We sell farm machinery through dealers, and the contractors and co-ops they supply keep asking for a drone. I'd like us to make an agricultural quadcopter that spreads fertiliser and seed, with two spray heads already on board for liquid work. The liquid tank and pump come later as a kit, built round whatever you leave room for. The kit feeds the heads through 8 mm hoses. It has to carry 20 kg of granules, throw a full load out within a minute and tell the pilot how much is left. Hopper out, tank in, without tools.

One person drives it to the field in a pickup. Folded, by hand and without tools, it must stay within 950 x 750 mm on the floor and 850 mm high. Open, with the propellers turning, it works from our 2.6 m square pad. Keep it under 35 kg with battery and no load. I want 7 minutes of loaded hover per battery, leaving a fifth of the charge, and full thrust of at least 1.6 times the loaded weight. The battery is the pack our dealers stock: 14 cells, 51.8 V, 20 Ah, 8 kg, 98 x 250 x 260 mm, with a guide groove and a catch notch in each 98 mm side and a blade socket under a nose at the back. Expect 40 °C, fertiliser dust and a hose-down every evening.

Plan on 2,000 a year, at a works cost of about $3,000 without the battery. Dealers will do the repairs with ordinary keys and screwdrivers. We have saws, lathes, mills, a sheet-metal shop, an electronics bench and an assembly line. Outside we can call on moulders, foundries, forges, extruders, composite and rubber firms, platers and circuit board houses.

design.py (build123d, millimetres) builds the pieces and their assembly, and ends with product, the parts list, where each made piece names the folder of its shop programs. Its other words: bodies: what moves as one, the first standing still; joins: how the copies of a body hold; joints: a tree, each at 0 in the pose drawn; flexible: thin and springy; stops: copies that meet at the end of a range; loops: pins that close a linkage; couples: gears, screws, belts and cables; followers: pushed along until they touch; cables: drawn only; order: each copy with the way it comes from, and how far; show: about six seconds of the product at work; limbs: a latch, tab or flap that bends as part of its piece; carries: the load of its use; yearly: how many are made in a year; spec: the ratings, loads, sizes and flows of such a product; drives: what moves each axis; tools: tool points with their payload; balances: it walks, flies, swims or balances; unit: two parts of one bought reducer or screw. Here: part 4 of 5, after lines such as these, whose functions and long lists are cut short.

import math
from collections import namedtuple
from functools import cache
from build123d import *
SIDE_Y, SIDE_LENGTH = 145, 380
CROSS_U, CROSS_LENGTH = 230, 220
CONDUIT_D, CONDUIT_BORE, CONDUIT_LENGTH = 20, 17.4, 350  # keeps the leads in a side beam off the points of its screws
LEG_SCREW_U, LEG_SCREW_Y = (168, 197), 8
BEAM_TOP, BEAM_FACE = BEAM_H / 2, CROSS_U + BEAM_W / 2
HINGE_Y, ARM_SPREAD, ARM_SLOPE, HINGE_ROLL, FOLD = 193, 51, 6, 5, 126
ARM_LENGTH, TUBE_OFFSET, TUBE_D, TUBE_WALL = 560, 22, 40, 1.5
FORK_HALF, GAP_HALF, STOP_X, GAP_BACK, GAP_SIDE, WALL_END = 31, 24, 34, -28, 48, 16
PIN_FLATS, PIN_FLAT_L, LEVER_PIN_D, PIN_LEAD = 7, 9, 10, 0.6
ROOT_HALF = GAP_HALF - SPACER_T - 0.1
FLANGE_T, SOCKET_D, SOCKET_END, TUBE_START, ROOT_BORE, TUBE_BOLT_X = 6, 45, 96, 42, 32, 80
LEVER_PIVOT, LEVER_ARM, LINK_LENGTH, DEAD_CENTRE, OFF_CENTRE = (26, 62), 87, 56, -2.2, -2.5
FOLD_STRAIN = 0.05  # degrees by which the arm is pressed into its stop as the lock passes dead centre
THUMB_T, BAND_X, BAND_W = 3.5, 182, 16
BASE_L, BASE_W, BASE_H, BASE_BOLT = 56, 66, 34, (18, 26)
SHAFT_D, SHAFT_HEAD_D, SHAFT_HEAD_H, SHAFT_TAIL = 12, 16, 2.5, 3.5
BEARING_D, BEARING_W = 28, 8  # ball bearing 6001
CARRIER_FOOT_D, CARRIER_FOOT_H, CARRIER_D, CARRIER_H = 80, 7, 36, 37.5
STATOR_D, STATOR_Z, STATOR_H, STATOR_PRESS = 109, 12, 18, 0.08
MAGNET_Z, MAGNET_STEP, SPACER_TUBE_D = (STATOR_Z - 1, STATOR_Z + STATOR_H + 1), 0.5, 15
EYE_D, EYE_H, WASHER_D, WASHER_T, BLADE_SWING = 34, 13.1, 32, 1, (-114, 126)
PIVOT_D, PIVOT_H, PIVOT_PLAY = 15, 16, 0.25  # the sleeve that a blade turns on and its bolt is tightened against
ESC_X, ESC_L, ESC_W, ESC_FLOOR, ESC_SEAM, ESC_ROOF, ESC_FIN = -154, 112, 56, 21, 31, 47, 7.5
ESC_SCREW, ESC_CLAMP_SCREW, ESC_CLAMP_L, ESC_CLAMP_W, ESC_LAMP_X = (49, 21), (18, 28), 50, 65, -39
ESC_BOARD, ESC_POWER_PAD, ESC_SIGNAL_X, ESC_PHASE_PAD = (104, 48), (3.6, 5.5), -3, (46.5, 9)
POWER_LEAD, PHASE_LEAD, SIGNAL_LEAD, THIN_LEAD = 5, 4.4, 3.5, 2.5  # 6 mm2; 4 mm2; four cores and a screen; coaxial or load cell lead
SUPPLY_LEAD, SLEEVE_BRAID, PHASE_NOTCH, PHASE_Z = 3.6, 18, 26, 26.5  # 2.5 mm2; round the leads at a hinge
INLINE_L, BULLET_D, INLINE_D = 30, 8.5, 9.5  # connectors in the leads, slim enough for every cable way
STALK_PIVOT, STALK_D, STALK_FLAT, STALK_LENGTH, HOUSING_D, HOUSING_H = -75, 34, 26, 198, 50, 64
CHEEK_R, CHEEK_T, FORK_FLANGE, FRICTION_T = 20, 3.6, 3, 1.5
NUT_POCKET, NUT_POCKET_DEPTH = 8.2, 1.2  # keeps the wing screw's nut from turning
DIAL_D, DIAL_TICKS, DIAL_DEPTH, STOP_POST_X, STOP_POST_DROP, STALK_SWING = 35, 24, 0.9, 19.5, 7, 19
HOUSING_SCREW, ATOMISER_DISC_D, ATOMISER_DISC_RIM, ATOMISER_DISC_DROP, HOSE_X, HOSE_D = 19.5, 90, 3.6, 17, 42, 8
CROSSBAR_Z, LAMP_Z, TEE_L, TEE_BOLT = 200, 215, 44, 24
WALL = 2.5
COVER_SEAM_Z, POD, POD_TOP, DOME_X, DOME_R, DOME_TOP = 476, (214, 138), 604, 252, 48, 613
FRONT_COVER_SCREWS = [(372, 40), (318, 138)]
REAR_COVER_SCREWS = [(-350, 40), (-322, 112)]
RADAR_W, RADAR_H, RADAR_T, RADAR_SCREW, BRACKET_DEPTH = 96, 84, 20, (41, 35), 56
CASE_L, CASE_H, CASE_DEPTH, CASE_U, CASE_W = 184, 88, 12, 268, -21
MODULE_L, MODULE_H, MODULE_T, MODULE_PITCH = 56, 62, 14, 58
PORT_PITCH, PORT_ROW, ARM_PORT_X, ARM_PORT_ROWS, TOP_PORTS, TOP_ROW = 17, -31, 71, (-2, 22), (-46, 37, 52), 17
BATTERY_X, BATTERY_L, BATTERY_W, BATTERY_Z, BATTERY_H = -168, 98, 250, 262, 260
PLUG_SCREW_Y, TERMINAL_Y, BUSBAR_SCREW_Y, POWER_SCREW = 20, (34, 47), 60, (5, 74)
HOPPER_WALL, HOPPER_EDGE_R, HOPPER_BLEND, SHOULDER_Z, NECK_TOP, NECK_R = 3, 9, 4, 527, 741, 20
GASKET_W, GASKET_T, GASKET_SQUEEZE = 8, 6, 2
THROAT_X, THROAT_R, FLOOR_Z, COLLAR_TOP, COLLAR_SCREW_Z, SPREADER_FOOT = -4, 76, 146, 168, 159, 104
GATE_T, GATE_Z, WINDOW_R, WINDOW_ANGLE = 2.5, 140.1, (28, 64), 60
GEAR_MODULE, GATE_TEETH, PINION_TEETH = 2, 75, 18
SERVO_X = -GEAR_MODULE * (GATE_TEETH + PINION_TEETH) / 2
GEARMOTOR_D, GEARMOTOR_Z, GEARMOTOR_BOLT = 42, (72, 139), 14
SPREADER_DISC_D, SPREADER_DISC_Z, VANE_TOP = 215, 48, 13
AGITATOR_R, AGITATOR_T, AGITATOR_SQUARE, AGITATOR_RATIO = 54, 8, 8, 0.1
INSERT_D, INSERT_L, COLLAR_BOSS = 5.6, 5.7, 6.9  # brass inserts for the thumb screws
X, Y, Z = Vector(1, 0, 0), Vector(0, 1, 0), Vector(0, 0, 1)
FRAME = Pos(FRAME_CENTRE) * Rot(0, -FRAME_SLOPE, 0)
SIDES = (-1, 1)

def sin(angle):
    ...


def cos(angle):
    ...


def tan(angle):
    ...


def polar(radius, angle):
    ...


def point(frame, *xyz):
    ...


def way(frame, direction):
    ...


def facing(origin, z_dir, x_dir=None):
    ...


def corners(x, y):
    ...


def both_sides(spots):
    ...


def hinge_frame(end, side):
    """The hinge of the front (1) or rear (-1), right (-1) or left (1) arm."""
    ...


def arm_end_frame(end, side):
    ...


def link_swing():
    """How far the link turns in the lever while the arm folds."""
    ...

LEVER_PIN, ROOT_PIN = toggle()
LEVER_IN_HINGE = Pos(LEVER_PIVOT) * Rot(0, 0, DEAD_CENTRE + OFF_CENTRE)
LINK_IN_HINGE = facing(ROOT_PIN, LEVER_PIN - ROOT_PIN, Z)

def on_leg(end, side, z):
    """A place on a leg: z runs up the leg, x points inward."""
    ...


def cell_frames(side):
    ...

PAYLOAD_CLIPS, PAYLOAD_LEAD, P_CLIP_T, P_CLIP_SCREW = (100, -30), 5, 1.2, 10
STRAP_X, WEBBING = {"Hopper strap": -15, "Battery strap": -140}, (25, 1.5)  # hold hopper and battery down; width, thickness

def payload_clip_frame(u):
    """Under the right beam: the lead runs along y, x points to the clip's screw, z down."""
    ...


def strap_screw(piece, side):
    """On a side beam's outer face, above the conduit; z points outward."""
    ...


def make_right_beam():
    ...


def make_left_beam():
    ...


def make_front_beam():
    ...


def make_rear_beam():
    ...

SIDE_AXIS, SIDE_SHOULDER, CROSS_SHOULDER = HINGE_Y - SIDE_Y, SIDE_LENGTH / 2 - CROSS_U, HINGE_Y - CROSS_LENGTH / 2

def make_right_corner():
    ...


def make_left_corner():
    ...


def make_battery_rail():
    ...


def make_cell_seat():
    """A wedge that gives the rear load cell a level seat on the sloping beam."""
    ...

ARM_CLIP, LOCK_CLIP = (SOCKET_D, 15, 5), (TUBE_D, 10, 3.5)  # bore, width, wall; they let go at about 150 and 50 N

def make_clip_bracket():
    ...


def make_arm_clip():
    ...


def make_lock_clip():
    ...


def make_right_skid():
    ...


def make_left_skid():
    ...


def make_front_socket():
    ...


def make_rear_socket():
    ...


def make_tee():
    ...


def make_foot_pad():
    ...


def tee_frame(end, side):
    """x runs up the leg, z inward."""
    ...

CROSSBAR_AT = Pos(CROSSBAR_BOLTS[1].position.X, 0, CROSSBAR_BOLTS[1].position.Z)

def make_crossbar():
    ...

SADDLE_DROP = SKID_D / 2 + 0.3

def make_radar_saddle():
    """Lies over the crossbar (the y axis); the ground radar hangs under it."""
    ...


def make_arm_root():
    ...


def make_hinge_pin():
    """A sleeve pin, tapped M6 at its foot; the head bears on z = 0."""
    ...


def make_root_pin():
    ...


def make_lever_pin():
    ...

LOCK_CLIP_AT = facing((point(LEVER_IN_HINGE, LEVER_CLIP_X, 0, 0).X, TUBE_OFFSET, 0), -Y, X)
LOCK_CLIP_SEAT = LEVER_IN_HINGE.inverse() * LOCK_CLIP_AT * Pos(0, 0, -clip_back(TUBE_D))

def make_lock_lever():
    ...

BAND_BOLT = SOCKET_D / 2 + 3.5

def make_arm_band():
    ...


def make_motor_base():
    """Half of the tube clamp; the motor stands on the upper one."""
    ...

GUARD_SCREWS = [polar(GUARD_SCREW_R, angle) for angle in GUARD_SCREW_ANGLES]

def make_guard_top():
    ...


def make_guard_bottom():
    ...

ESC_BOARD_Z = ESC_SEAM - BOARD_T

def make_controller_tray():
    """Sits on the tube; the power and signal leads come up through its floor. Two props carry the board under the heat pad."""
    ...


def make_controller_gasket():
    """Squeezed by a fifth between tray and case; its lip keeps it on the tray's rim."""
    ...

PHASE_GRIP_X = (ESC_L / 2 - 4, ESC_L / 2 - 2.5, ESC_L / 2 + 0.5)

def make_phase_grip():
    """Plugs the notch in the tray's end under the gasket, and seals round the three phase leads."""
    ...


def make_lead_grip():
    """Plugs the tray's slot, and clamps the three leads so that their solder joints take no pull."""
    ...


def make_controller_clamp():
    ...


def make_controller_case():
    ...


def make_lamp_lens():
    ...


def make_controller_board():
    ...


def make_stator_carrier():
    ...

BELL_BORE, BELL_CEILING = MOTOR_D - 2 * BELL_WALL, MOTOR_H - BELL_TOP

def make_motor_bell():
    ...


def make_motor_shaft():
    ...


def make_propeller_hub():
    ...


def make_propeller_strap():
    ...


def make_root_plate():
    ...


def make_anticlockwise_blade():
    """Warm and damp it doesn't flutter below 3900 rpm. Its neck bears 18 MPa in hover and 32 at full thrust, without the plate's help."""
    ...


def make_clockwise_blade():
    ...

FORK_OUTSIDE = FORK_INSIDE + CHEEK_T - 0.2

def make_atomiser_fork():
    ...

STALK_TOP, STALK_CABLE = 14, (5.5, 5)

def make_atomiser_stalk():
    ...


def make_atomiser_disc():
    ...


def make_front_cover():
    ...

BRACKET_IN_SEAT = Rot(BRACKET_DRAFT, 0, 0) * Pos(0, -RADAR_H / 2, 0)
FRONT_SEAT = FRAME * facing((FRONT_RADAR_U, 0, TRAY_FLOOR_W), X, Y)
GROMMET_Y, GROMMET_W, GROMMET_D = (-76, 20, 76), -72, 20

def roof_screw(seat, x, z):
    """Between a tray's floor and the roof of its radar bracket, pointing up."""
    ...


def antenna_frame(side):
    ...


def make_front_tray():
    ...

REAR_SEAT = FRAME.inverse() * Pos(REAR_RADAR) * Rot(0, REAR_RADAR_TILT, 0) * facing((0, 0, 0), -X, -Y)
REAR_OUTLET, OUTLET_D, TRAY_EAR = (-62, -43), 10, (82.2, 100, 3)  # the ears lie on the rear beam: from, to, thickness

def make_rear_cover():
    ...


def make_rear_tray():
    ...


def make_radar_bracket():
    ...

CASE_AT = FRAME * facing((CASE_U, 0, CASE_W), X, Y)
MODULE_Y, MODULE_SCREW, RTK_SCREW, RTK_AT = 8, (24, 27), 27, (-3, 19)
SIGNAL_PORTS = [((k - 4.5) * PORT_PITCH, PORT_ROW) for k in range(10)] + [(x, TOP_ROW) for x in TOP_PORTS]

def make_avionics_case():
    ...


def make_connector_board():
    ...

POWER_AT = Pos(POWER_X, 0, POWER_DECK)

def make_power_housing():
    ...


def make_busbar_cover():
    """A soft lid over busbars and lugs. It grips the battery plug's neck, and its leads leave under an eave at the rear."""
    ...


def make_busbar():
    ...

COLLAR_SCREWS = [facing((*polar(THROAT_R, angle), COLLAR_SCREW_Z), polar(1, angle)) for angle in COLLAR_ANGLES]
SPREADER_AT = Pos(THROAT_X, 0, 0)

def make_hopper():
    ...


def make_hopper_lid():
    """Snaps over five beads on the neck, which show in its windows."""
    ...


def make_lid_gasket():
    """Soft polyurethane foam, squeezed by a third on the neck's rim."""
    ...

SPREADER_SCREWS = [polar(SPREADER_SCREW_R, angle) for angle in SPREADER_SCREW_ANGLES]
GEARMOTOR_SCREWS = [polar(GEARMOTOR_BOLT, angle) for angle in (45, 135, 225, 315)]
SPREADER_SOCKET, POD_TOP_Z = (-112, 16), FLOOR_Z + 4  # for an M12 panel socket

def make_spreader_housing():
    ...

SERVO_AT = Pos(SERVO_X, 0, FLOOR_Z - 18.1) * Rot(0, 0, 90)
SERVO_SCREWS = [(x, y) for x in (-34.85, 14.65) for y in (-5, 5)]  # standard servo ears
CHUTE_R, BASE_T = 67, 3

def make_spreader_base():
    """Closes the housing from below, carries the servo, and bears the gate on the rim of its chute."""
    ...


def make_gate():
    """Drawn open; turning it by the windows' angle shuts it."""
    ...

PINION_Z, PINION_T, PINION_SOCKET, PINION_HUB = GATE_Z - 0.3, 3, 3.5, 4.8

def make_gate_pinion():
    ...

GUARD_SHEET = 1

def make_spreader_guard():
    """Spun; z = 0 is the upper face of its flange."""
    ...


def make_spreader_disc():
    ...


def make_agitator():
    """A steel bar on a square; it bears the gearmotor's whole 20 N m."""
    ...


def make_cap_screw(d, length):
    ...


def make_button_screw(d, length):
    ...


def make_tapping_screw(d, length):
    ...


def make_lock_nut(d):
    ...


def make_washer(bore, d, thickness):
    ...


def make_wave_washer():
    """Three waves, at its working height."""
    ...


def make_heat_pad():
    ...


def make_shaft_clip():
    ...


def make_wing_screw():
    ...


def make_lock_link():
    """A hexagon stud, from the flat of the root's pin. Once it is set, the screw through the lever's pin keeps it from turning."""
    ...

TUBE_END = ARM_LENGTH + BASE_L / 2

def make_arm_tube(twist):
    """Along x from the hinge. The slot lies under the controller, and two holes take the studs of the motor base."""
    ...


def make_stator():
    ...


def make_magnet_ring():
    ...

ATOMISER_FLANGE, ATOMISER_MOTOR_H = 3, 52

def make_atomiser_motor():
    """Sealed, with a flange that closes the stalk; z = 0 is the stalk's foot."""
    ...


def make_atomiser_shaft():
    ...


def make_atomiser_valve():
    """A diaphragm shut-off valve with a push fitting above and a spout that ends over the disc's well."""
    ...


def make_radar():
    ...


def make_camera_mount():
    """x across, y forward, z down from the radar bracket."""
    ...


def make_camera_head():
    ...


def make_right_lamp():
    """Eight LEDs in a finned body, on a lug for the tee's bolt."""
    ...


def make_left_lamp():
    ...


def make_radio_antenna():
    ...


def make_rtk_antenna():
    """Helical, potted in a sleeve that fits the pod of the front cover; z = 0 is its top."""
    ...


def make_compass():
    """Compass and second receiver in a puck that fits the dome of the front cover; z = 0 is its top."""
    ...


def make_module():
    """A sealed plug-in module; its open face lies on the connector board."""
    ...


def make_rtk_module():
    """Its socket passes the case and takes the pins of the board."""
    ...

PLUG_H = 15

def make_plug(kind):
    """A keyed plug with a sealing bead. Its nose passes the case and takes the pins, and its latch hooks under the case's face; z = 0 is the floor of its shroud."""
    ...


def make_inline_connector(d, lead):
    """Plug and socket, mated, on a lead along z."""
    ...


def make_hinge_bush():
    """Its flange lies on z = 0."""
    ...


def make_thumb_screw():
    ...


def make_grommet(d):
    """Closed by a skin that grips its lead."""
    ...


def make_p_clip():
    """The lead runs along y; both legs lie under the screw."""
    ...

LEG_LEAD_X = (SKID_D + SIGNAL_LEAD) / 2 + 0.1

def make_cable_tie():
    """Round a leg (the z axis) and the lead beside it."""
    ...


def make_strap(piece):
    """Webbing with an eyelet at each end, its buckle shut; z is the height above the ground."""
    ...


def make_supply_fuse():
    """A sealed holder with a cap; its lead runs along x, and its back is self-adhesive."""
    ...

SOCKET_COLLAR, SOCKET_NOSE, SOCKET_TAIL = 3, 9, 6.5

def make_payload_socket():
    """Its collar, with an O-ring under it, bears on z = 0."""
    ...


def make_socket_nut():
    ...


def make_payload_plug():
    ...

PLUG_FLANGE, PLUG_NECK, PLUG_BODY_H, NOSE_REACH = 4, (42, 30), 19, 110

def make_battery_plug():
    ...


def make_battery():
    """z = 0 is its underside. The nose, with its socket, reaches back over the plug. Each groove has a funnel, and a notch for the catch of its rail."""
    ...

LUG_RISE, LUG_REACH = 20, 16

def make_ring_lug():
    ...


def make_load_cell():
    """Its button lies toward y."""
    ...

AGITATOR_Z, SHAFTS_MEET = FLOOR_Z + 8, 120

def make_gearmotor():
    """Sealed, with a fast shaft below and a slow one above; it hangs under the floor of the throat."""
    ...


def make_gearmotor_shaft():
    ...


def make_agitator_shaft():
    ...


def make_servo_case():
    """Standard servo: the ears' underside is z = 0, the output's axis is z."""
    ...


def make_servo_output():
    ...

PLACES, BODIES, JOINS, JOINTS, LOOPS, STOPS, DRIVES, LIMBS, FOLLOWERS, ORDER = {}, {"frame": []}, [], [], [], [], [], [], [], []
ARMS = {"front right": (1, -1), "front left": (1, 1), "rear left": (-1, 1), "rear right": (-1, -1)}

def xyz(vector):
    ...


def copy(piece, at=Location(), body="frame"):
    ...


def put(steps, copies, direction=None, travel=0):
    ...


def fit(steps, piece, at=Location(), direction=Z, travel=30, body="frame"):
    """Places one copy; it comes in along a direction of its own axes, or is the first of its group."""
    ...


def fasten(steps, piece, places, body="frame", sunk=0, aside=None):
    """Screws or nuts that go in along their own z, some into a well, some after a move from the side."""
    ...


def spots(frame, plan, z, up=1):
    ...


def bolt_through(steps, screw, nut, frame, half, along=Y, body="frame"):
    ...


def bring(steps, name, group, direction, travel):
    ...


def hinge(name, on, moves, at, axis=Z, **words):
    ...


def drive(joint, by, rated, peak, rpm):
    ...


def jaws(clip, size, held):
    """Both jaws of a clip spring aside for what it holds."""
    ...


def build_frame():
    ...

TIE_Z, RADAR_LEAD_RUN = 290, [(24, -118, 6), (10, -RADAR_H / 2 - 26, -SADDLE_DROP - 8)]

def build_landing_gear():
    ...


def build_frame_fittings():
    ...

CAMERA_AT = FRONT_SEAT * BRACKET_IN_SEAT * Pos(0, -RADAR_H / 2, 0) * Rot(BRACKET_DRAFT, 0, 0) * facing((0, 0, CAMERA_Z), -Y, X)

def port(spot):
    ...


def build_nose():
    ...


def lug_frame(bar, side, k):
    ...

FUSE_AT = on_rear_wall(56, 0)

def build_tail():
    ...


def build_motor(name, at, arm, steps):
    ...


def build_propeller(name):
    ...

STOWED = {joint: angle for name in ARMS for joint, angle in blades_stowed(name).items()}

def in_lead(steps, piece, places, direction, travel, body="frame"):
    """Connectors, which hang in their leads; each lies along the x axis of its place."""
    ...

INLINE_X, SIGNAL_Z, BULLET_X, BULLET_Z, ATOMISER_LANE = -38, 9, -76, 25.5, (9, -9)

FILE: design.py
def build_controller(name, at, arm, steps, tube):
    """Sealed with its short leads, which are plugged to the harness through the tube's slot."""
    along, unit = way(at, X), []
    in_lead(steps, "Power connector", [at * Pos(INLINE_X, side * ESC_POWER_PAD[1], 0) for side in SIDES], along, 250, arm)
    in_lead(steps, "Signal connector", [at * Pos(INLINE_X, 0, SIGNAL_Z)] + [at * Pos(-2 * INLINE_X, *ATOMISER_LANE)] * (ARMS[name][0] < 0), along, 250, arm)
    tray = fit(unit, "Controller tray", at, body=arm)
    JOINS.extend([fit(unit, piece, at, body=arm), tray, "press"] for piece in ("Lead grip", "Phase grip"))
    fit(unit, "Controller gasket", at, body=arm)
    board = fit(unit, "Controller board", at * Pos(0, 0, ESC_BOARD_Z), body=arm)
    JOINS.append([fit(unit, "Heat pad", at * Pos(0, 0, ESC_SEAM), body=arm), board, "glue"])
    case = fit(unit, "Controller case", at, body=arm)
    JOINS.append([fit(unit, "Lamp lens", at, body=arm), case, "glue"])
    fasten(unit, "Screw M3x16", spots(at, corners(*ESC_SCREW), ESC_FLOOR, -1), arm)
    bring(steps, name + " controller", unit, way(at, Z), 40)
    JOINS.extend([[fit(steps, "Controller clamp", at, -Z, 30, arm), tube, "clamp"], [tray, tube, "clamp"]])
    fasten(steps, "Tapping screw 3.5x13", spots(at, corners(*ESC_CLAMP_SCREW), -3.5, -1), arm)


def build_atomiser(name, at, arm, steps, fork):
    stalk_at, body, disc, unit = at * Pos(0, 0, STALK_PIVOT), name + " stalk", name + " atomiser", []
    foot = stalk_at * Pos(0, 0, -STALK_LENGTH)
    stalk = fit(unit, "Atomiser stalk", stalk_at, body=body)
    motor = [copy("Atomiser motor", foot, body), copy("Atomiser shaft", foot, disc)]
    put(unit, motor, way(at, -Z), 60)
    fit(unit, "Atomiser valve", foot, -Z, 70, body)
    fasten(unit, "Tapping screw 3.5x13", [foot * facing((x, y, -ATOMISER_FLANGE - 2 * (x > 0)), -Z) for x, y in corners(HOUSING_SCREW, HOUSING_SCREW)], body)
    fit(unit, "Atomiser disc", foot * Pos(0, 0, -ATOMISER_DISC_DROP), -Z, 20, disc)
    fasten(unit, "Lock nut M4", spots(foot, [(0, 0)], -ATOMISER_DISC_DROP, -1), disc)
    bring(steps, name + " atomiser", unit, way(at, -Z), 60)
    washers = [copy("Friction washer", stalk_at * facing((0, j * (STALK_FLAT / 2 - 0.2), 0), Y * j), arm) for j in SIDES]
    put(steps, washers, way(at, -X), 45)
    outward, half = Y * -ARMS[name][1], FORK_OUTSIDE
    fasten(steps, "Wing screw M5x40", [stalk_at * facing(outward * half, outward, X)], arm)
    fasten(steps, "Lock nut M5", [stalk_at * facing(outward * (NUT_POCKET_DEPTH - half), -outward, X)], arm)
    hinge(body, arm, body, stalk_at, Y, range=[-STALK_SWING, STALK_SWING], holds_by=[washers[0], stalk])
    STOPS.extend({"joint": body, "at": k * STALK_SWING, "between": [stalk, fork]} for k in SIDES)
    hinge(disc, body, disc, foot)
    drive(disc, motor, 0.1, 0.4, 12000)


def spray_flow(name):
    """Through an atomiser's valve, from the hose's end to the spout."""
    foot = arm_end_frame(*ARMS[name]) * Pos(0, 0, STALK_PIVOT - STALK_LENGTH)
    return {"of": "water", "bar": 2, "in": xyz(point(foot, HOSE_X, 0, 42)), "out": xyz(point(foot, 13, 0, -ATOMISER_FLANGE - 4)), "bore": 2.5}


def build_arm(name, corner, stowage_clip):
    end, side = ARMS[name]
    at, tip, arm, steps = hinge_frame(end, side), arm_end_frame(end, side), name + " arm", []
    up = 1 if way(at, Z).Z > 0 else -1
    root = fit(steps, "Arm root", at, body=arm)
    JOINS.extend([fit(steps, "Hinge bush", at * facing((0, 0, k * ROOT_HALF), Z * k), Z, 12, arm), root, "press"] for k in SIDES)
    tube = fit(steps, TUBE_NAMES[name], at * Pos(0, TUBE_OFFSET, 0) * Rot(90 - 90 * up, 0, 0), X, 60, arm)
    JOINS.append([tube, root, "glue"])
    bolt_through(steps, "Screw M4x50", "Lock nut M4", at * Pos(TUBE_BOLT_X, TUBE_OFFSET, 0), SOCKET_D / 2, Y, arm)
    band = fit(steps, "Arm band", at * Pos(BAND_X, TUBE_OFFSET, 0), X, TUBE_END - BAND_X + 10, arm)
    JOINS.append([band, tube, "clamp"])
    bolt_through(steps, "Screw M3x12", "Lock nut M3", at * Pos(BAND_X, TUBE_OFFSET + BAND_BOLT, 0), 4, Z * up, arm)
    build_controller(name, tip * Pos(ESC_X, 0, 0), arm, steps, tube)
    JOINS.append([fit(steps, "Motor base", tip, body=arm), tube, "clamp"])
    in_lead(steps, "Phase connector", [tip * Pos(BULLET_X, k * ESC_PHASE_PAD[1], BULLET_Z) for k in (-1, 0, 1)], way(tip, Z), 20, arm)
    JOINS.append([fit(steps, "Guard top", tip, Z, 45, arm), tube, "clamp"])
    build_motor(name, tip * Pos(0, 0, BASE_H), arm, steps)
    JOINS.append([fit(steps, "Motor base", tip * Rot(180, 0, 0), body=arm), tube, "clamp"])
    fork = fit(steps, "Atomiser fork", tip, -Z, 20, arm) if end < 0 else None
    fasten(steps, "Screw M4x80" if fork else "Screw M4x75", spots(tip, corners(*BASE_BOLT), -BASE_H - FORK_FLANGE * bool(fork), -1), arm)
    JOINS.append([fit(steps, "Guard bottom", tip, -Z, 100, arm), tube, "clamp"])
    fasten(steps, "Tapping screw 3.5x13", spots(tip, GUARD_SCREWS, -3, -1), arm)
    if fork:
        build_atomiser(name, tip, arm, steps, fork)
    bring(ORDER, arm, steps, way(at, X), 60)

    lever, link, lock = name + " lever", name + " link", []
    lever_at, link_at = at * LEVER_IN_HINGE, at * LINK_IN_HINGE
    fit(ORDER, "Root pin", link_at, X * up, 30, link)
    fit(ORDER, "Lock link", link_at * Pos(0, 0, PIN_FLATS / 2) * Rot(0, 0, 30), Z, 10, link)
    handle = fit(lock, "Lock lever", lever_at, body=lever)
    clip = fit(lock, "Lock clip", at * LOCK_CLIP_AT, body=lever)
    fasten(lock, "Tapping screw 2.9x9.5", spots(lever_at * LOCK_CLIP_SEAT, [(0, j * 5) for j in SIDES], -THUMB_T, -1), lever)
    fit(lock, "Lever pin", link_at * Pos(0, 0, LINK_LENGTH + PIN_FLATS), X * up, 35, link)
    bring(ORDER, lever, lock, way(link_at, -Y), 50)
    fasten(ORDER, "Button screw M4x12", [link_at * Pos(0, 0, LINK_LENGTH + 1.5 * PIN_FLATS)], link, aside=way(link_at, -Y) * 30)
    for x, y in ((0, 0), LEVER_PIVOT):
        fit(ORDER, "Hinge pin", at * facing((x, y, up * FORK_HALF), Z * up), Z, 65)
        fasten(ORDER, "Button screw M6x12", [at * facing((x, y, -up * FORK_HALF), Z * -up)])
    jaws(clip, LOCK_CLIP, tube)
    jaws(stowage_clip, ARM_CLIP, band)
    # The hand lifts the lever over dead centre, which strains the arm against its stop, and then folds the arm; the link turns one way through both
    first = STOWED | ({name.replace("front", "rear") + " link": link_swing()} if end > 0 else {})
    hinge(lever, "frame", lever, lever_at)
    hinge(link, lever, link, at * Pos(LEVER_PIN), range=[0, link_swing()], after=first, holds_by=[clip, tube])
    hinge(name + " fold", "frame", arm, at, -Z, range=[-FOLD_STRAIN, FOLD])
    LOOPS.append({"between": [link, arm], "at": xyz(point(at, ROOT_PIN)), "axis": xyz(way(at, Z))})
    STOPS.extend([{"joint": name + " fold", "at": 0, "between": [root, corner]}, {"joint": name + " fold", "at": FOLD, "between": [band, stowage_clip]}])


def tube_twist(name):
    """The turn of the motor about its tube, against the hinge's axes."""
    at, tip = hinge_frame(*ARMS[name]), arm_end_frame(*ARMS[name])
    upright_hinge = at * Rot(0 if way(at, Z).Z > 0 else 180, 0, 0)
    up = way(upright_hinge.inverse() * tip, Z)
    return math.degrees(math.atan2(-up.Y, up.Z))


TUBE_NAMES = {name: name.capitalize() + " tube" for name in ARMS}


def build_covers():
    steps = []
    cover = fit(steps, "Front cover")
    for side in SIDES:
        JOINS.append([fit(steps, "RTK antenna", Pos(POD[0], side * POD[1], POD_TOP - WALL), -Z, 140), cover, "glue"])
    JOINS.append([fit(steps, "Compass", Pos(DOME_X, 0, DOME_TOP - WALL), -Z, 140), cover, "glue"])
    bring(ORDER, "front cover", steps, Z, 140)
    fasten(ORDER, "Tapping screw 3.5x13", spots(Location(), both_sides(FRONT_COVER_SCREWS), COVER_SEAM_Z + 3))
    fit(ORDER, "Rear cover", FRAME, Z, 70)
    fasten(ORDER, "Tapping screw 3.5x13", spots(FRAME, both_sides(REAR_COVER_SCREWS), BEAM_TOP + 3))


SOCKET_AT = SPREADER_AT * Pos(*SPREADER_SOCKET, POD_TOP_Z)


def strap_down(piece, travel):
    fit(ORDER, piece, Pos(STRAP_X[piece], 0, 0), Z, travel)
    fasten(ORDER, "Tapping screw 4.2x9.5", [strap_screw(piece, side) * Pos(0, 0, WEBBING[1]) for side in SIDES])


def build_hopper(cells):
    hopper = fit(ORDER, "Hopper", Location(), Z, 460)
    JOINS.extend([hopper, cell, "rests"] for cell in cells)
    steps = []
    housing = fit(steps, "Spreader housing", SPREADER_AT)
    fit(steps, "Payload socket", SOCKET_AT)
    fit(steps, "Socket nut", SOCKET_AT * facing((0, 0, -3), -Z, X), Z, 50)
    JOINS.extend([fit(steps, "Collar insert", SPREADER_AT * at * Pos(0, 0, COLLAR_BOSS - INSERT_L), Z, 10), housing, "press"] for at in COLLAR_SCREWS)
    fit(steps, "Gate", SPREADER_AT * Pos(0, 0, GATE_Z), -Z, 45, "gate")
    motor = [copy("Gearmotor", SPREADER_AT), copy("Gearmotor shaft", SPREADER_AT, "spreader")]
    put(steps, motor + [copy("Agitator shaft", SPREADER_AT, "agitator")], -Z, 70)
    fasten(steps, "Button screw M4x10", spots(SPREADER_AT, GEARMOTOR_SCREWS, FLOOR_Z))
    fit(steps, "Agitator", SPREADER_AT * Pos(0, 0, AGITATOR_Z), body="agitator")
    fit(steps, "Washer M6", SPREADER_AT * Pos(0, 0, AGITATOR_Z + AGITATOR_T), body="agitator")
    fasten(steps, "Lock nut M6", [SPREADER_AT * Pos(0, 0, AGITATOR_Z + AGITATOR_T + 1.6)], "agitator")
    base, servo_at = [], SPREADER_AT * SERVO_AT
    fit(base, "Spreader base", SPREADER_AT)
    servo = [copy("Servo case", servo_at), copy("Servo output", servo_at * Rot(0, 0, -90), "pinion")]
    put(base, servo, Z, 35)
    fasten(base, "Tapping screw 3.5x13", spots(servo_at, SERVO_SCREWS, 2.5))
    fit(base, "Gate pinion", SPREADER_AT * Pos(SERVO_X, 0, PINION_Z), body="pinion")
    fasten(base, "Button screw M3x6", [SPREADER_AT * Pos(SERVO_X, 0, PINION_Z + PINION_HUB)], "pinion")
    bring(steps, "spreader base", base, -Z, 90)
    fit(steps, "Spreader guard", SPREADER_AT * Pos(0, 0, SPREADER_FOOT - BASE_T), -Z, 80)
    fasten(steps, "Tapping screw 3.5x13", spots(SPREADER_AT, SPREADER_SCREWS, SPREADER_FOOT - BASE_T - GUARD_SHEET, -1))
    fit(steps, "Spreader disc", SPREADER_AT * Pos(0, 0, SPREADER_DISC_Z), -Z, 30, "spreader")
    fasten(steps, "Lock nut M8", spots(SPREADER_AT, [(0, 0)], SPREADER_DISC_Z, -1), "spreader")
    bring(ORDER, "spreader", steps, -Z, 30)
    # Four thumb screws pin the spreader to the throat; with them, the plug and the strap undone, the hopper lifts out of the frame
    fasten(ORDER, "Thumb screw M4x16", [SPREADER_AT * at * Pos(0, 0, COLLAR_BOSS) for at in COLLAR_SCREWS])
    fit(ORDER, "Payload plug", SOCKET_AT * Pos(0, 0, SOCKET_COLLAR), Z, 12)
    hinge("spreader", "frame", "spreader", SPREADER_AT * Pos(0, 0, SPREADER_DISC_Z))
    drive("spreader", motor, 0.6, 2, 1100)
    hinge("agitator", "frame", "agitator", SPREADER_AT * Pos(0, 0, AGITATOR_Z))
    hinge("gate", "frame", "gate", SPREADER_AT * Pos(0, 0, GATE_Z), range=[0, WINDOW_ANGLE])
    hinge("gate servo", "frame", "pinion", servo_at)
    ratio = GATE_TEETH / PINION_TEETH
    drive("gate", servo, round(0.6 * ratio, 1), round(1.8 * ratio, 1), round(60 / ratio))
    steps = []
    lid = fit(steps, "Hopper lid")
    JOINS.extend([[fit(steps, "Lid gasket", Pos(0, 0, NECK_TOP - GASKET_SQUEEZE), -Z, 50), lid, "glue"], [lid, hopper, "snap"]])
    bring(ORDER, "lid", steps, Z, 55)
    strap_down("Hopper strap", 300)


CORNERS = build_frame()
build_landing_gear()
CELLS, CLIPS, RAILS = build_frame_fittings()
for arm_name, arm_place in ARMS.items():
    build_arm(arm_name, CORNERS[arm_place], CLIPS[arm_place])
build_nose()
build_tail()
build_covers()
build_hopper(CELLS)
BATTERY = fit(ORDER, "Battery", Pos(BATTERY_X, 0, BATTERY_Z), Z, 300)
JOINS.extend([BATTERY, rail, "snap"] for rail in RAILS)
strap_down("Battery strap", 100)
for arm_name in ARMS:
    build_propeller(arm_name)


# ======== Cables. Each is laid through its corners, which are rounded as wide as the runs between them allow

CABLES = []
RED, BLACK_LEAD, WHITE_HOSE = "#b3261e rubber", "black rubber", "#eef0f2 plastic"
# Places side by side in a cable way: toward the lock's side, and up
LANES = {"plus": (-0.5, 5.4), "minus": (-0.5, -5.4), "signal": (4.6, 4.4), "atomiser": (4.6, -4.4), "data": (0, 0), "supply plus": (-5, 2.2), "supply minus": (-5, -2.2), "rear radar": (-5, 2.2), "ground radar": (-5, -2.2)}
# In the arm's tube each lead makes two loose turns, which pay out the 45 mm that the fold takes
COIL_R, COIL_X, COIL_CORNERS = 15, (122, 326), 9
COIL_START = {"plus": 45, "signal": 135, "minus": 225, "atomiser": 315}


def via(at, *places, body="frame"):
    return [(body, point(at, *place)) for place in places]


def cable(d, finish, route):
    bodies, line = zip(*route)
    runs = [b - a for a, b in zip(line, line[1:])]
    turns = [0, *(tan(a.get_angle(b) / 2) for a, b in zip(runs, runs[1:])), 0]
    room = [0.96 * run.length / max(a + b, 1e-6) for run, a, b in zip(runs, turns, turns[1:])]
    through = [[bodies[0], line[0], runs[0]]]
    for k in range(1, len(runs)):
        reach = turns[k] * min(room[k - 1], room[k], (3.6 if turns[k] > 0.4 else 12) * d)
        ends = ((-reach, runs[k - 1]), (reach, runs[k])) if reach > 1 else ((0, runs[k - 1].normalized() + runs[k].normalized()),)
        through += [[bodies[k], line[k] + run.normalized() * step, run] for step, run in ends]
    through.append([bodies[-1], line[-1], runs[-1]])
    CABLES.append({"d": d, "finish": finish, "through": [[body, xyz(spot), xyz(run.normalized())] for body, spot, run in through]})

def in_beam(side, lane, *places):
    """Along the cable way of a side beam and its corners."""
    return via(FRAME, *((u, side * (SIDE_Y - LANES[lane][0]), LANES[lane][1]) for u in places))


def from_port(spot, reach=15, shift=0):
    return via(port(spot), (shift, 0, PLUG_H), (shift, 0, PLUG_H + reach))


def from_lug(bar, side, k):
    """Off a busbar, round the rear bay and into the mouth of the corner."""
    barrel = lug_frame(bar, side, k) * Pos(5, 0, 0.2) * Rot(0, -LUG_RISE, 0)
    return via(barrel, (6, 0, 3.4), (21, 0, 3.4)) + via(FRAME, (-288 - 4 * bar, side * (TERMINAL_Y[k] + 20), 62 + 4 * bar), (-290 + 4 * k, side * 141, 5.4 * bar))


def up_the_arm(name, lane):
    """From where the cable way branches in the corner, past the hinge and the cross bolt, and through its slack."""
    (end, side), (aside, up) = ARMS[name], LANES[lane]
    at = hinge_frame(end, side)
    y, z = TUBE_OFFSET + aside, math.copysign(1, way(at, Z).Z) * up
    branch = CROSS_U + (y - (SIDE_AXIS + aside) * cos(ARM_SPREAD)) / sin(ARM_SPREAD)
    step = (COIL_X[1] - COIL_X[0]) / (COIL_CORNERS - 1)
    coil = [(COIL_X[0] + k * step - ARM_LENGTH, *polar(COIL_R if 0 < k < COIL_CORNERS - 1 else 0.7 * COIL_R, COIL_START[lane] + 90 * k)) for k in range(COIL_CORNERS)]
    return in_beam(side, lane, end * branch) + via(at, (8, y, z), (TUBE_START + 8, y, z), (TUBE_BOLT_X, y, 1.5 * z), body=name + " arm") + via(arm_end_frame(end, side), *coil, body=name + " arm")


def wire_arm(name):
    (end, side), arm = ARMS[name], name + " arm"
    tip = arm_end_frame(end, side)
    board = tip * Pos(ESC_X, 0, 0)
    to_pad = lambda x, y, low: via(board, (INLINE_X - INLINE_L / 2 - 10, y, low), (x, y, low), (x, y, ESC_BOARD_Z), body=arm)
    for bar, lane, finish in ((1, "plus", RED), (-1, "minus", BLACK_LEAD)):
        forward = in_beam(side, lane, -CROSS_U - 20, LEG_SCREW_U[0]) if end > 0 else []
        cable(POWER_LEAD, finish, from_lug(bar, side, end < 0) + forward + up_the_arm(name, lane) + to_pad(ESC_POWER_PAD[0], bar * ESC_POWER_PAD[1], 0))
    plug = (side * ARM_PORT_X, ARM_PORT_ROWS[end > 0])
    from_nose = lambda lane, shift: from_port(plug, 14, shift) + in_beam(side, lane, CASE_U + 41, *((-LEG_SCREW_U[0],) if end < 0 else ())) + up_the_arm(name, lane)
    cable(SIGNAL_LEAD, BLACK_LEAD, from_nose("signal", 3) + to_pad(ESC_SIGNAL_X, 0, SIGNAL_Z))
    # A braided sleeve takes the leads over the edges of corner and root
    at, branch = hinge_frame(end, side), CROSS_U + (TUBE_OFFSET - SIDE_AXIS * cos(ARM_SPREAD)) / sin(ARM_SPREAD)
    cable(SLEEVE_BRAID, BLACK_LEAD, in_beam(side, "data", end * branch) + via(at, (8, TUBE_OFFSET, 0), (TUBE_START + 8, TUBE_OFFSET, 0), body=arm))
    for k in (-1, 0, 1):
        x, y, low = ESC_PHASE_PAD[0], k * ESC_PHASE_PAD[1], ESC_BOARD_Z - PHASE_LEAD / 2
        out_of_tray = via(board, (x, y, low), (PHASE_GRIP_X[0], y, PHASE_Z), (PHASE_GRIP_X[2], y, PHASE_Z), body=arm)
        cable(PHASE_LEAD, BLACK_LEAD, out_of_tray + via(tip, (BULLET_X - INLINE_L / 2, y, BULLET_Z), (-43.5, y, BULLET_Z), (-43.5, y, BASE_H + STATOR_Z - 2), body=arm))
    if end < 0:
        stalk, foot = name + " stalk", STALK_PIVOT - STALK_LENGTH
        down = via(tip, (ESC_X - 60, *ATOMISER_LANE), (ESC_X - 2 * INLINE_X, *ATOMISER_LANE), (34, *ATOMISER_LANE), (34, 11, -47), body=arm) + via(tip, (*STALK_CABLE, -47), (*STALK_CABLE, foot + ATOMISER_MOTOR_H), body=stalk)
        cable(SIGNAL_LEAD, BLACK_LEAD, from_nose("atomiser", -3) + down)
        # The feed hose ends free beside the frame while the hopper stands in place of the spray tank
        down = math.copysign(1, -way(at, Z).Z)
        loose = via(Location(), (-80, side * 178, 401), (-150, side * 177, 411)) + via(at, (-38, -21.6, 0), (-11.5, 15, 0))
        past_bolt = via(at, (30, TUBE_OFFSET - 9, 7 * down), (TUBE_BOLT_X + 10, TUBE_OFFSET - 9, 7 * down), body=arm)
        inside = past_bolt + via(tip, *((x - ARM_LENGTH, 0, 0) for x in COIL_X), (ESC_X - 60, 0, -9), (ESC_X, 0, -9), (-40, 0, -4), (HOSE_X, 0, -4), (HOSE_X, 0, -50), body=arm)
        cable(HOSE_D, WHITE_HOSE, loose + inside + via(tip, (HOSE_X, 0, foot + 70), (HOSE_X, 0, foot + 44), body=stalk))


def down_the_leg(end, side):
    """Through the cable tie."""
    return via(on_leg(end, side, TIE_Z), (LEG_LEAD_X, 0, 30), (LEG_LEAD_X, 0, -20))


def wire_body():
    data, weighing, rear_radar, ground_radar, front_radar, lamps, camera, _, payload, supply, compass, *antennas = SIGNAL_PORTS
    to_tail = lambda spot, side, lane, shift=0: from_port(spot, shift=shift) + in_beam(side, lane, CASE_U + 41, -CROSS_U - 54)
    to_plug = lambda y: via(POWER_AT, (-56, y, 9), (-PLUG_NECK[0] / 2, y, 9))
    cable(SIGNAL_LEAD, BLACK_LEAD, to_tail(data, -1, "data") + to_plug(-9))
    cable(SUPPLY_LEAD, RED, to_tail(supply, 1, "supply plus", 2) + via(FUSE_AT, (58, 0, 16), (30, 0, 7), (-40, 0, 7), (-46, 0, 36)) + to_plug(5))
    cable(SUPPLY_LEAD, BLACK_LEAD, to_tail(supply, 1, "supply minus", -2) + via(FRAME, (-CROSS_U - 72, 60, 10)) + to_plug(10))
    into_bracket = lambda seat, x: via(roof_screw(seat, x, 0), (0, 0, 22), (0, 0, -30))
    radar_back = lambda seat, x: via(seat * BRACKET_IN_SEAT, (x, RADAR_H / 2 - 30, 0))
    cable(SIGNAL_LEAD, BLACK_LEAD, to_tail(rear_radar, -1, "rear radar") + via(FRAME, (-284, -70, -18)) + into_bracket(FRAME * REAR_SEAT, 0) + radar_back(FRAME * REAR_SEAT, 0))
    out_of_tray = via(FRAME, (-280, -100, -8), (-272, *REAR_OUTLET), (-224, *REAR_OUTLET), (-226, -120, -76))
    along_bar = via(CROSSBAR_AT, *RADAR_LEAD_RUN, (0, -RADAR_H / 2, -SADDLE_DROP - 8))
    cable(SIGNAL_LEAD, BLACK_LEAD, to_tail(ground_radar, -1, "ground radar") + out_of_tray + down_the_leg(-1, -1) + along_bar)
    cable(SIGNAL_LEAD, BLACK_LEAD, from_port(front_radar) + into_bracket(FRONT_SEAT, -3) + radar_back(FRONT_SEAT, -3))
    cable(THIN_LEAD, BLACK_LEAD, from_port(camera) + into_bracket(FRONT_SEAT, 3) + via(CAMERA_AT, (0, 0, -20), (0, 0, 0)))

    def out_of_nose(spot, y, shift=0):
        return from_port(spot, 16, shift) + via(FRAME, (CASE_U + 43, (spot[0] + y) / 2, -92), (CASE_U + 16, y, GROMMET_W), (BEAM_FACE - 22, y, GROMMET_W))

    for side, y in zip(SIDES, GROMMET_Y[::2]):
        lamp = Pos(point(tee_frame(1, side), 0, 0, TEE_BOLT))
        cable(SIGNAL_LEAD, BLACK_LEAD, out_of_nose(lamps, y, 2 * side) + down_the_leg(1, side) + via(lamp, (2, -side * 27, 62), (2, -side * 27, 38)))
    under_beam = via(FRAME, (206, -70, -62), (156, -122, -42))
    under_beam += [spot for u, past in zip(PAYLOAD_CLIPS, (-28, 36)) for spot in via(payload_clip_frame(u), (0, past, PAYLOAD_LEAD / 2 + P_CLIP_T))]
    behind_hopper = via(Location(), (-106, -118, 385), (-106, -118, 250)) + via(SOCKET_AT, (0, -30, 88), (0, 0, 70), (0, 0, -16), (7, 7, -24))
    cable(PAYLOAD_LEAD, BLACK_LEAD, out_of_nose(payload, GROMMET_Y[1]) + under_beam + behind_hopper + via(SPREADER_AT, (-50, 23, 126), (*polar(GEARMOTOR_D / 2, 158), 126)))
    cable(THIN_LEAD, BLACK_LEAD, via(SPREADER_AT, (*polar(GEARMOTOR_D / 2, 158), 120), (-50, 21, 120), (-73, 21, 120), (-73, 0, 120), (SERVO_X + 10, 0, 120)))

    for side in SIDES:
        rear, front = cell_frames(side)
        over_beam = via(FRAME, (CASE_U + 42, side * 106, -20), (CASE_U + 24, side * 112, 28), (250, side * 110, 33), (214, side * 108, 33), (200, side * 110, 26), (176, side * 121, 26), (152, side * 133, 38))
        cable(THIN_LEAD, BLACK_LEAD, from_port(weighing, 20, 1.5 * side) + over_beam + via(front, (22, -side * 8, 9), (14.5, -side * 8, 9)))
        cable(THIN_LEAD, BLACK_LEAD, via(front, (-14.5, -side * 8, 9), (-34, -side * 8, 9), (-60, -side * 8, 3)) + via(rear, (60, -side * 8, 8), (14.5, -side * 8, 9)))
        pod = via(Location(), (POD[0] + 36, side * 104, 550), (POD[0], side * POD[1], 551), (POD[0], side * POD[1], POD_TOP - WALL - 36))
        cable(THIN_LEAD, BLACK_LEAD, from_port(antennas[side > 0], 10) + via(FRAME, (CASE_U + 37, side * 8 + 44, 34)) + pod)
        module = via(CASE_AT, *((MODULE_PITCH + 8 * side, y, -MODULE_T / 2) for y in (MODULE_Y - MODULE_H / 2, MODULE_Y - MODULE_H / 2 - 30 + 6 * side)))
        cable(THIN_LEAD, BLACK_LEAD, module + via(antenna_frame(side), (0, 0, 28), (0, 0, 11)))
    cable(THIN_LEAD, BLACK_LEAD, from_port(compass, 12) + via(FRAME, (CASE_U + 39, compass[0], 40)) + via(Location(), (DOME_X, 0, 570), (DOME_X, 0, DOME_TOP - WALL - 14)))


for arm_name in ARMS:
    wire_arm(arm_name)
wire_body()


def copies(name, piece):
    return [piece.moved(at) for at in PLACES[name]]


if __name__ == "__main__":
    assembly = Compound(children=[
        *copies("Right beam", make_right_beam()),  # Right beam
        *copies("Left beam", make_left_beam()),  # Left beam
        *copies("Front beam", make_front_beam()),  # Front beam
        *copies("Rear beam", make_rear_beam()),  # Rear beam
        *copies("Right corner", make_right_corner()),  # Right corner
        *copies("Left corner", make_left_corner()),  # Left corner
        *copies("Battery rail", make_battery_rail()),  # Battery rail
        *copies("Cell seat", make_cell_seat()),  # Cell seat
        *copies("Clip bracket", make_clip_bracket()),  # Clip bracket
        *copies("Arm clip", make_arm_clip()),  # Arm clip
        *copies("Lock clip", make_lock_clip()),  # Lock clip
        *copies("Right skid", make_right_skid()),  # Right skid
        *copies("Left skid", make_left_skid()),  # Left skid
        *copies("Front socket", make_front_socket()),  # Front socket
        *copies("Rear socket", make_rear_socket()),  # Rear socket
        *copies("Tee", make_tee()),  # Tee
        *copies("Foot pad", make_foot_pad()),  # Foot pad
        *copies("Crossbar", make_crossbar()),  # Crossbar
        *copies("Radar saddle", make_radar_saddle()),  # Radar saddle
        *copies("Arm root", make_arm_root()),  # Arm root
        *copies("Hinge pin", make_hinge_pin()),  # Hinge pin
        *copies("Root pin", make_root_pin()),  # Root pin
        *copies("Lever pin", make_lever_pin()),  # Lever pin
        *copies("Lock lever", make_lock_lever()),  # Lock lever
        *copies("Arm band", make_arm_band()),  # Arm band
        *copies("Motor base", make_motor_base()),  # Motor base
        *copies("Guard top", make_guard_top()),  # Guard top
        *copies("Guard bottom", make_guard_bottom()),  # Guard bottom
        *copies("Controller tray", make_controller_tray()),  # Controller tray
        *copies("Lead grip", make_lead_grip()),  # Lead grip
        *copies("Phase grip", make_phase_grip()),  # Phase grip
        *copies("Controller gasket", make_controller_gasket()),  # Controller gasket
        *copies("Controller clamp", make_controller_clamp()),  # Controller clamp
        *copies("Controller case", make_controller_case()),  # Controller case
        *copies("Lamp lens", make_lamp_lens()),  # Lamp lens
        *copies("Controller board", make_controller_board()),  # Controller board
        *copies("Stator carrier", make_stator_carrier()),  # Stator carrier
        *copies("Motor bell", make_motor_bell()),  # Motor bell
        *copies("Motor shaft", make_motor_shaft()),  # Motor shaft
        *copies("Propeller hub", make_propeller_hub()),  # Propeller hub
        *copies("Propeller strap", make_propeller_strap()),  # Propeller strap
        *copies("Anticlockwise blade", make_anticlockwise_blade()),  # Anticlockwise blade
        *copies("Clockwise blade", make_clockwise_blade()),  # Clockwise blade
        *copies("Root plate", make_root_plate()),  # Root plate
        *copies("Atomiser fork", make_atomiser_fork()),  # Atomiser fork
        *copies("Atomiser stalk", make_atomiser_stalk()),  # Atomiser stalk
        *copies("Atomiser disc", make_atomiser_disc()),  # Atomiser disc
        *copies("Front cover", make_front_cover()),  # Front cover
        *copies("Front tray", make_front_tray()),  # Front tray
        *copies("Rear cover", make_rear_cover()),  # Rear cover
        *copies("Rear tray", make_rear_tray()),  # Rear tray
        *copies("Radar bracket", make_radar_bracket()),  # Radar bracket
        *copies("Avionics case", make_avionics_case()),  # Avionics case
        *copies("Connector board", make_connector_board()),  # Connector board
        *copies("Power housing", make_power_housing()),  # Power housing
        *copies("Busbar", make_busbar()),  # Busbar
        *copies("Busbar cover", make_busbar_cover()),  # Busbar cover
        *copies("Hopper", make_hopper()),  # Hopper
        *copies("Hopper lid", make_hopper_lid()),  # Hopper lid
        *copies("Lid gasket", make_lid_gasket()),  # Lid gasket
        *copies("Spreader housing", make_spreader_housing()),  # Spreader housing
        *copies("Spreader base", make_spreader_base()),  # Spreader base
        *copies("Gate", make_gate()),  # Gate
        *copies("Gate pinion", make_gate_pinion()),  # Gate pinion
        *copies("Spreader guard", make_spreader_guard()),  # Spreader guard
        *copies("Spreader disc", make_spreader_disc()),  # Spreader disc
        *copies("Agitator", make_agitator()),  # Agitator
        *copies("Front right tube", make_arm_tube(tube_twist("front right"))),  # Front right tube
        *copies("Front left tube", make_arm_tube(tube_twist("front left"))),  # Front left tube
        *copies("Rear left tube", make_arm_tube(tube_twist("rear left"))),  # Rear left tube
        *copies("Rear right tube", make_arm_tube(tube_twist("rear right"))),  # Rear right tube
        *copies("Conduit", make_washer(CONDUIT_BORE, CONDUIT_D, CONDUIT_LENGTH)),  # Conduit
        *copies("Hinge bush", make_hinge_bush()),  # Hinge bush
        *copies("Power connector", make_inline_connector(BULLET_D, POWER_LEAD)),  # Power connector
        *copies("Phase connector", make_inline_connector(BULLET_D, PHASE_LEAD)),  # Phase connector
        *copies("Signal connector", make_inline_connector(INLINE_D, SIGNAL_LEAD)),  # Signal connector
        *copies("Collar insert", make_washer(4, INSERT_D + 0.04, INSERT_L)),  # Collar insert
        *copies("Thumb screw M4x16", make_thumb_screw()),  # Thumb screw M4x16
        *copies("Washer M6", make_washer(6.4, 12, 1.6)),  # Washer M6
        *copies("Blade washer", make_washer(PIVOT_D + 0.2, WASHER_D, WASHER_T)),  # Blade washer
        *copies("Pivot sleeve", make_washer(8.4, PIVOT_D, PIVOT_H)),  # Pivot sleeve
        *copies("Wave washer", make_wave_washer()),  # Wave washer
        *copies("Heat pad", make_heat_pad()),  # Heat pad
        *copies("Cable clip", make_p_clip()),  # Cable clip
        *copies("Cable tie", make_cable_tie()),  # Cable tie
        *copies("Hopper strap", make_strap("Hopper strap")),  # Hopper strap
        *copies("Battery strap", make_strap("Battery strap")),  # Battery strap
        *copies("Supply fuse", make_supply_fuse()),  # Supply fuse
        *copies("Payload socket", make_payload_socket()),  # Payload socket
        *copies("Socket nut", make_socket_nut()),  # Socket nut
        *copies("Payload plug", make_payload_plug()),  # Payload plug
        *copies("Friction washer", make_washer(5.3, 20, FRICTION_T + 0.3)),  # Friction washer
        *copies("Shim", make_washer(SHAFT_D + 0.1, 17, BELL_CEILING - CARRIER_H)),  # Shim
        *copies("Bearing spacer", make_washer(SHAFT_D + 0.1, SPACER_TUBE_D, CARRIER_H - 2 * BEARING_W)),  # Bearing spacer
        *copies("Lock link", make_lock_link()),  # Lock link
        *copies("Wing screw M5x40", make_wing_screw()),  # Wing screw M5x40
        *copies("Stator", make_stator()),  # Stator
        *copies("Magnet ring", make_magnet_ring()),  # Magnet ring
        *copies("Bearing outer ring", make_washer(17.3, BEARING_D, BEARING_W)),  # Bearing outer ring
        *copies("Bearing inner ring", make_washer(SHAFT_D, 17.1, BEARING_W)),  # Bearing inner ring
        *copies("Shaft clip", make_shaft_clip()),  # Shaft clip
        *copies("Atomiser motor", make_atomiser_motor()),  # Atomiser motor
        *copies("Atomiser shaft", make_atomiser_shaft()),  # Atomiser shaft
        *copies("Atomiser valve", make_atomiser_valve()),  # Atomiser valve
        *copies("Radar", make_radar()),  # Radar
        *copies("Camera mount", make_camera_mount()),  # Camera mount
        *copies("Camera head", make_camera_head()),  # Camera head
        *copies("Right lamp", make_right_lamp()),  # Right lamp
        *copies("Left lamp", make_left_lamp()),  # Left lamp
        *copies("Radio antenna", make_radio_antenna()),  # Radio antenna
        *copies("RTK antenna", make_rtk_antenna()),  # RTK antenna
        *copies("Compass", make_compass()),  # Compass
        *copies("Power module", make_module()),  # Power module
        *copies("Flight controller", make_module()),  # Flight controller
        *copies("Radio module", make_module()),  # Radio module
        *copies("RTK module", make_rtk_module()),  # RTK module
        *copies("Signal plug", make_plug("Signal plug")),  # Signal plug
        *copies("Camera plug", make_plug("Camera plug")),  # Camera plug
        *copies("Radar plug", make_plug("Radar plug")),  # Radar plug
        *copies("Lamp plug", make_plug("Lamp plug")),  # Lamp plug
        *copies("Spreader plug", make_plug("Spreader plug")),  # Spreader plug
        *copies("Antenna plug", make_plug("Antenna plug")),  # Antenna plug
        *copies("Port cap", make_plug("Port cap")),  # Port cap
        *copies("Supply plug", make_plug("Supply plug")),  # Supply plug
        *copies("Arm plug", make_plug("Arm plug")),  # Arm plug
        *copies("Grommet", make_grommet(GROMMET_D)),  # Grommet
        *copies("Small grommet", make_grommet(OUTLET_D)),  # Small grommet
        *copies("Battery plug", make_battery_plug()),  # Battery plug
        *copies("Battery", make_battery()),  # Battery
        *copies("Ring lug", make_ring_lug()),  # Ring lug
        *copies("Load cell", make_load_cell()),  # Load cell
        *copies("Gearmotor", make_gearmotor()),  # Gearmotor
        *copies("Gearmotor shaft", make_gearmotor_shaft()),  # Gearmotor shaft
        *copies("Agitator shaft", make_agitator_shaft()),  # Agitator shaft
        *copies("Servo case", make_servo_case()),  # Servo case
        *copies("Servo output", make_servo_output()),  # Servo output
        *copies("Button screw M3x6", make_button_screw(3, 6)),  # Button screw M3x6
        *copies("Button screw M4x10", make_button_screw(4, 10)),  # Button screw M4x10
        *copies("Button screw M4x12", make_button_screw(4, 12)),  # Button screw M4x12
        *copies("Button screw M4x16", make_button_screw(4, 16)),  # Button screw M4x16
        *copies("Button screw M4x35", make_button_screw(4, 35)),  # Button screw M4x35
        *copies("Button screw M4x6", make_button_screw(4, 6)),  # Button screw M4x6
        *copies("Button screw M4x8", make_button_screw(4, 8)),  # Button screw M4x8
        *copies("Button screw M6x12", make_button_screw(6, 12)),  # Button screw M6x12
        *copies("Button screw M8x30", make_button_screw(8, 30)),  # Button screw M8x30
        *copies("Lock nut M3", make_lock_nut(3)),  # Lock nut M3
        *copies("Lock nut M4", make_lock_nut(4)),  # Lock nut M4
        *copies("Lock nut M5", make_lock_nut(5)),  # Lock nut M5
        *copies("Lock nut M6", make_lock_nut(6)),  # Lock nut M6
        *copies("Lock nut M8", make_lock_nut(8)),  # Lock nut M8
        *copies("Screw M3x12", make_cap_screw(3, 12)),  # Screw M3x12
        *copies("Screw M3x16", make_cap_screw(3, 16)),  # Screw M3x16
        *copies("Screw M4x16", make_cap_screw(4, 16)),  # Screw M4x16
        *copies("Screw M4x12", make_cap_screw(4, 12)),  # Screw M4x12
        *copies("Screw M4x20", make_cap_screw(4, 20)),  # Screw M4x20
        *copies("Screw M4x50", make_cap_screw(4, 50)),  # Screw M4x50
        *copies("Screw M4x75", make_cap_screw(4, 75)),  # Screw M4x75
        *copies("Screw M4x80", make_cap_screw(4, 80)),  # Screw M4x80
        *copies("Tapping screw 2.9x13", make_tapping_screw(2.9, 13)),  # Tapping screw 2.9x13
        *copies("Tapping screw 2.9x9.5", make_tapping_screw(2.9, 9.5)),  # Tapping screw 2.9x9.5
        *copies("Tapping screw 3.5x13", make_tapping_screw(3.5, 13)),  # Tapping screw 3.5x13
        *copies("Tapping screw 4.2x13", make_tapping_screw(4.2, 13)),  # Tapping screw 4.2x13
        *copies("Tapping screw 4.2x38", make_tapping_screw(4.2, 38)),  # Tapping screw 4.2x38
        *copies("Tapping screw 4.2x9.5", make_tapping_screw(4.2, 9.5)),  # Tapping screw 4.2x9.5
    ])


def unit(name, material, finish, grams, threads=None):
    return {"bought": name, "material": material, "finish": finish, "grams": grams} | ({"threads": threads} if threads else {})


def thread(male, d, pitch, start, end):
    return {"male": male, "d": d, "pitch": pitch, "from": xyz(start), "to": xyz(end)}


BLACK, GREY, BLACK_METAL, ANODISED, STAINLESS = "#1d1e20 plastic", "#aaa6b8 plastic", "#26272a paint", "#26272a anodised", "stainless steel"
CARBON_TUBE = "roll-wrapped carbon tube 40 x 37 x 546, cut and drilled"
ATOMISER_MOTOR = "sealed brushless atomiser motor with driver, 54 V 120 W, 12000 rpm"
ROTOR_MOTOR = "frameless brushless outrunner motor, wound stator 109 x 18 and ring of 42 magnets, 95 rpm/V, 54 V 1400 W"
CAMERA = "1080p camera with tilt servo, 12 V 3 W"
GEARMOTOR = "sealed brushless motor 42 mm with driver and planetary gearbox, 54 V 70 W, lower shaft 1100 rpm, upper shaft 110 rpm"
SERVO = "waterproof digital servo 40 x 20, 6 V, 270 deg, 2 N m"
ROTORS = [name + " rotor" for name in ARMS]


def running(turns):
    """All rotors and discs after so many turns of the rotors."""
    return {joint: STOWED[joint] + 360 * turns for joint in ROTORS} | {"spreader": 240 * turns, "rear left atomiser": 720 * turns, "rear right atomiser": 720 * turns}


product = {
    "name": "Agricultural quadcopter with granule spreader",
    "yearly": 2000,
    "pieces": {
        "Right beam": {"folder": "right_beam", "material": "aluminium 6063-T6", "finish": ANODISED},
        "Left beam": {"folder": "left_beam", "material": "aluminium 6063-T6", "finish": ANODISED},
        "Front beam": {"folder": "front_beam", "material": "aluminium 6063-T6", "finish": ANODISED},
        "Rear beam": {"folder": "rear_beam", "material": "aluminium 6063-T6", "finish": ANODISED},
        "Right corner": {"folder": "right_corner", "material": "aluminium 6061-T6", "finish": ANODISED},
        "Left corner": {"folder": "left_corner", "material": "aluminium 6061-T6", "finish": ANODISED},
        "Battery rail": {"folder": "battery_rail", "material": "PA6-GF30", "finish": BLACK},
        "Cell seat": {"folder": "cell_seat", "material": "PA6-GF30", "finish": BLACK},
        "Clip bracket": {"folder": "clip_bracket", "material": "PA6-GF30", "finish": BLACK},
        "Arm clip": {"folder": "arm_clip", "material": "PA6-GF30", "finish": BLACK},
        "Lock clip": {"folder": "lock_clip", "material": "PA6-GF30", "finish": BLACK},
        "Right skid": {"folder": "right_skid", "material": "aluminium 6061-T6", "finish": ANODISED},
        "Left skid": {"folder": "left_skid", "material": "aluminium 6061-T6", "finish": ANODISED},
        "Front socket": {"folder": "front_socket", "material": "aluminium A380", "finish": BLACK_METAL},
        "Rear socket": {"folder": "rear_socket", "material": "aluminium A380", "finish": BLACK_METAL},
        "Tee": {"folder": "tee", "material": "PA6-GF30", "finish": BLACK},
        "Foot pad": {"folder": "foot_pad", "material": "TPU", "finish": BLACK},
        "Crossbar": {"folder": "crossbar", "material": "aluminium 6063-T6", "finish": ANODISED},
        "Radar saddle": {"folder": "radar_saddle", "material": "PA6-GF30", "finish": BLACK},
        "Arm root": {"folder": "arm_root", "material": "aluminium 6061-T6", "finish": ANODISED},
        "Hinge pin": {"folder": "hinge_pin", "material": "stainless steel 420", "finish": STAINLESS},
        "Root pin": {"folder": "root_pin", "material": "stainless steel 303", "finish": STAINLESS},
        "Lever pin": {"folder": "lever_pin", "material": "stainless steel 303", "finish": STAINLESS},
        "Lock lever": {"folder": "lock_lever", "material": "aluminium A380", "finish": BLACK_METAL},
        "Arm band": {"folder": "arm_band", "material": "PA6", "finish": BLACK},
        "Motor base": {"folder": "motor_base", "material": "aluminium A380", "finish": BLACK_METAL},
        "Guard top": {"folder": "guard_top", "material": "PP", "finish": "#2b2c2e plastic"},
        "Guard bottom": {"folder": "guard_bottom", "material": "PP", "finish": "#2b2c2e plastic"},
        "Controller tray": {"folder": "controller_tray", "material": "PA6-GF30 V0", "finish": BLACK},
        "Lead grip": {"folder": "lead_grip", "material": "TPU", "finish": BLACK},
        "Phase grip": {"folder": "phase_grip", "material": "TPU", "finish": BLACK},
        "Controller gasket": {"folder": "controller_gasket", "material": "TPE", "finish": "black rubber"},
        "Controller clamp": {"folder": "controller_clamp", "material": "PA6-GF30", "finish": BLACK},
        "Controller case": {"folder": "controller_case", "material": "aluminium A380", "finish": BLACK_METAL},
        "Lamp lens": {"folder": "lamp_lens", "material": "PC", "finish": "#c9f2d2 plastic"},
        "Controller board": {"folder": "controller_board", "material": "FR4", "finish": "green"},
        "Stator carrier": {"folder": "stator_carrier", "material": "aluminium 6061-T6", "finish": ANODISED},
        "Motor bell": {"folder": "motor_bell", "material": "aluminium 6061-T6", "finish": ANODISED},

        "Motor shaft": {"folder": "motor_shaft", "material": "stainless steel 303", "finish": STAINLESS},
        "Propeller hub": {"folder": "propeller_hub", "material": "aluminium 6061-T6", "finish": ANODISED},
        "Propeller strap": {"folder": "propeller_strap", "material": "aluminium 5052-H32", "finish": ANODISED},
        "Anticlockwise blade": {"folder": "anticlockwise_blade", "material": "PA6-GF30", "finish": "#303238 plastic"},
        "Clockwise blade": {"folder": "clockwise_blade", "material": "PA6-GF30", "finish": "#303238 plastic"},
        "Root plate": {"folder": "root_plate", "material": "aluminium 6061-T6", "finish": "aluminium"},
        "Atomiser fork": {"folder": "atomiser_fork", "material": "aluminium A380", "finish": BLACK_METAL},
        "Atomiser stalk": {"folder": "atomiser_stalk", "material": "PA6-GF30", "finish": BLACK},
        "Atomiser disc": {"folder": "atomiser_disc", "material": "acetal (POM)", "finish": BLACK},
        "Front cover": {"folder": "front_cover", "material": "ASA", "finish": GREY},
        "Front tray": {"folder": "front_tray", "material": "ASA", "finish": GREY},
        "Rear cover": {"folder": "rear_cover", "material": "ASA", "finish": GREY},
        "Rear tray": {"folder": "rear_tray", "material": "ASA", "finish": GREY},
        "Radar bracket": {"folder": "radar_bracket", "material": "PA6-GF30", "finish": BLACK},
        "Avionics case": {"folder": "avionics_case", "material": "PA6-GF30 V0", "finish": BLACK},
        "Connector board": {"folder": "connector_board", "material": "FR4", "finish": "green"},
        "Power housing": {"folder": "power_housing", "material": "PA6-GF30 V0", "finish": BLACK},
        "Busbar": {"folder": "busbar", "material": "copper", "finish": "tin"},
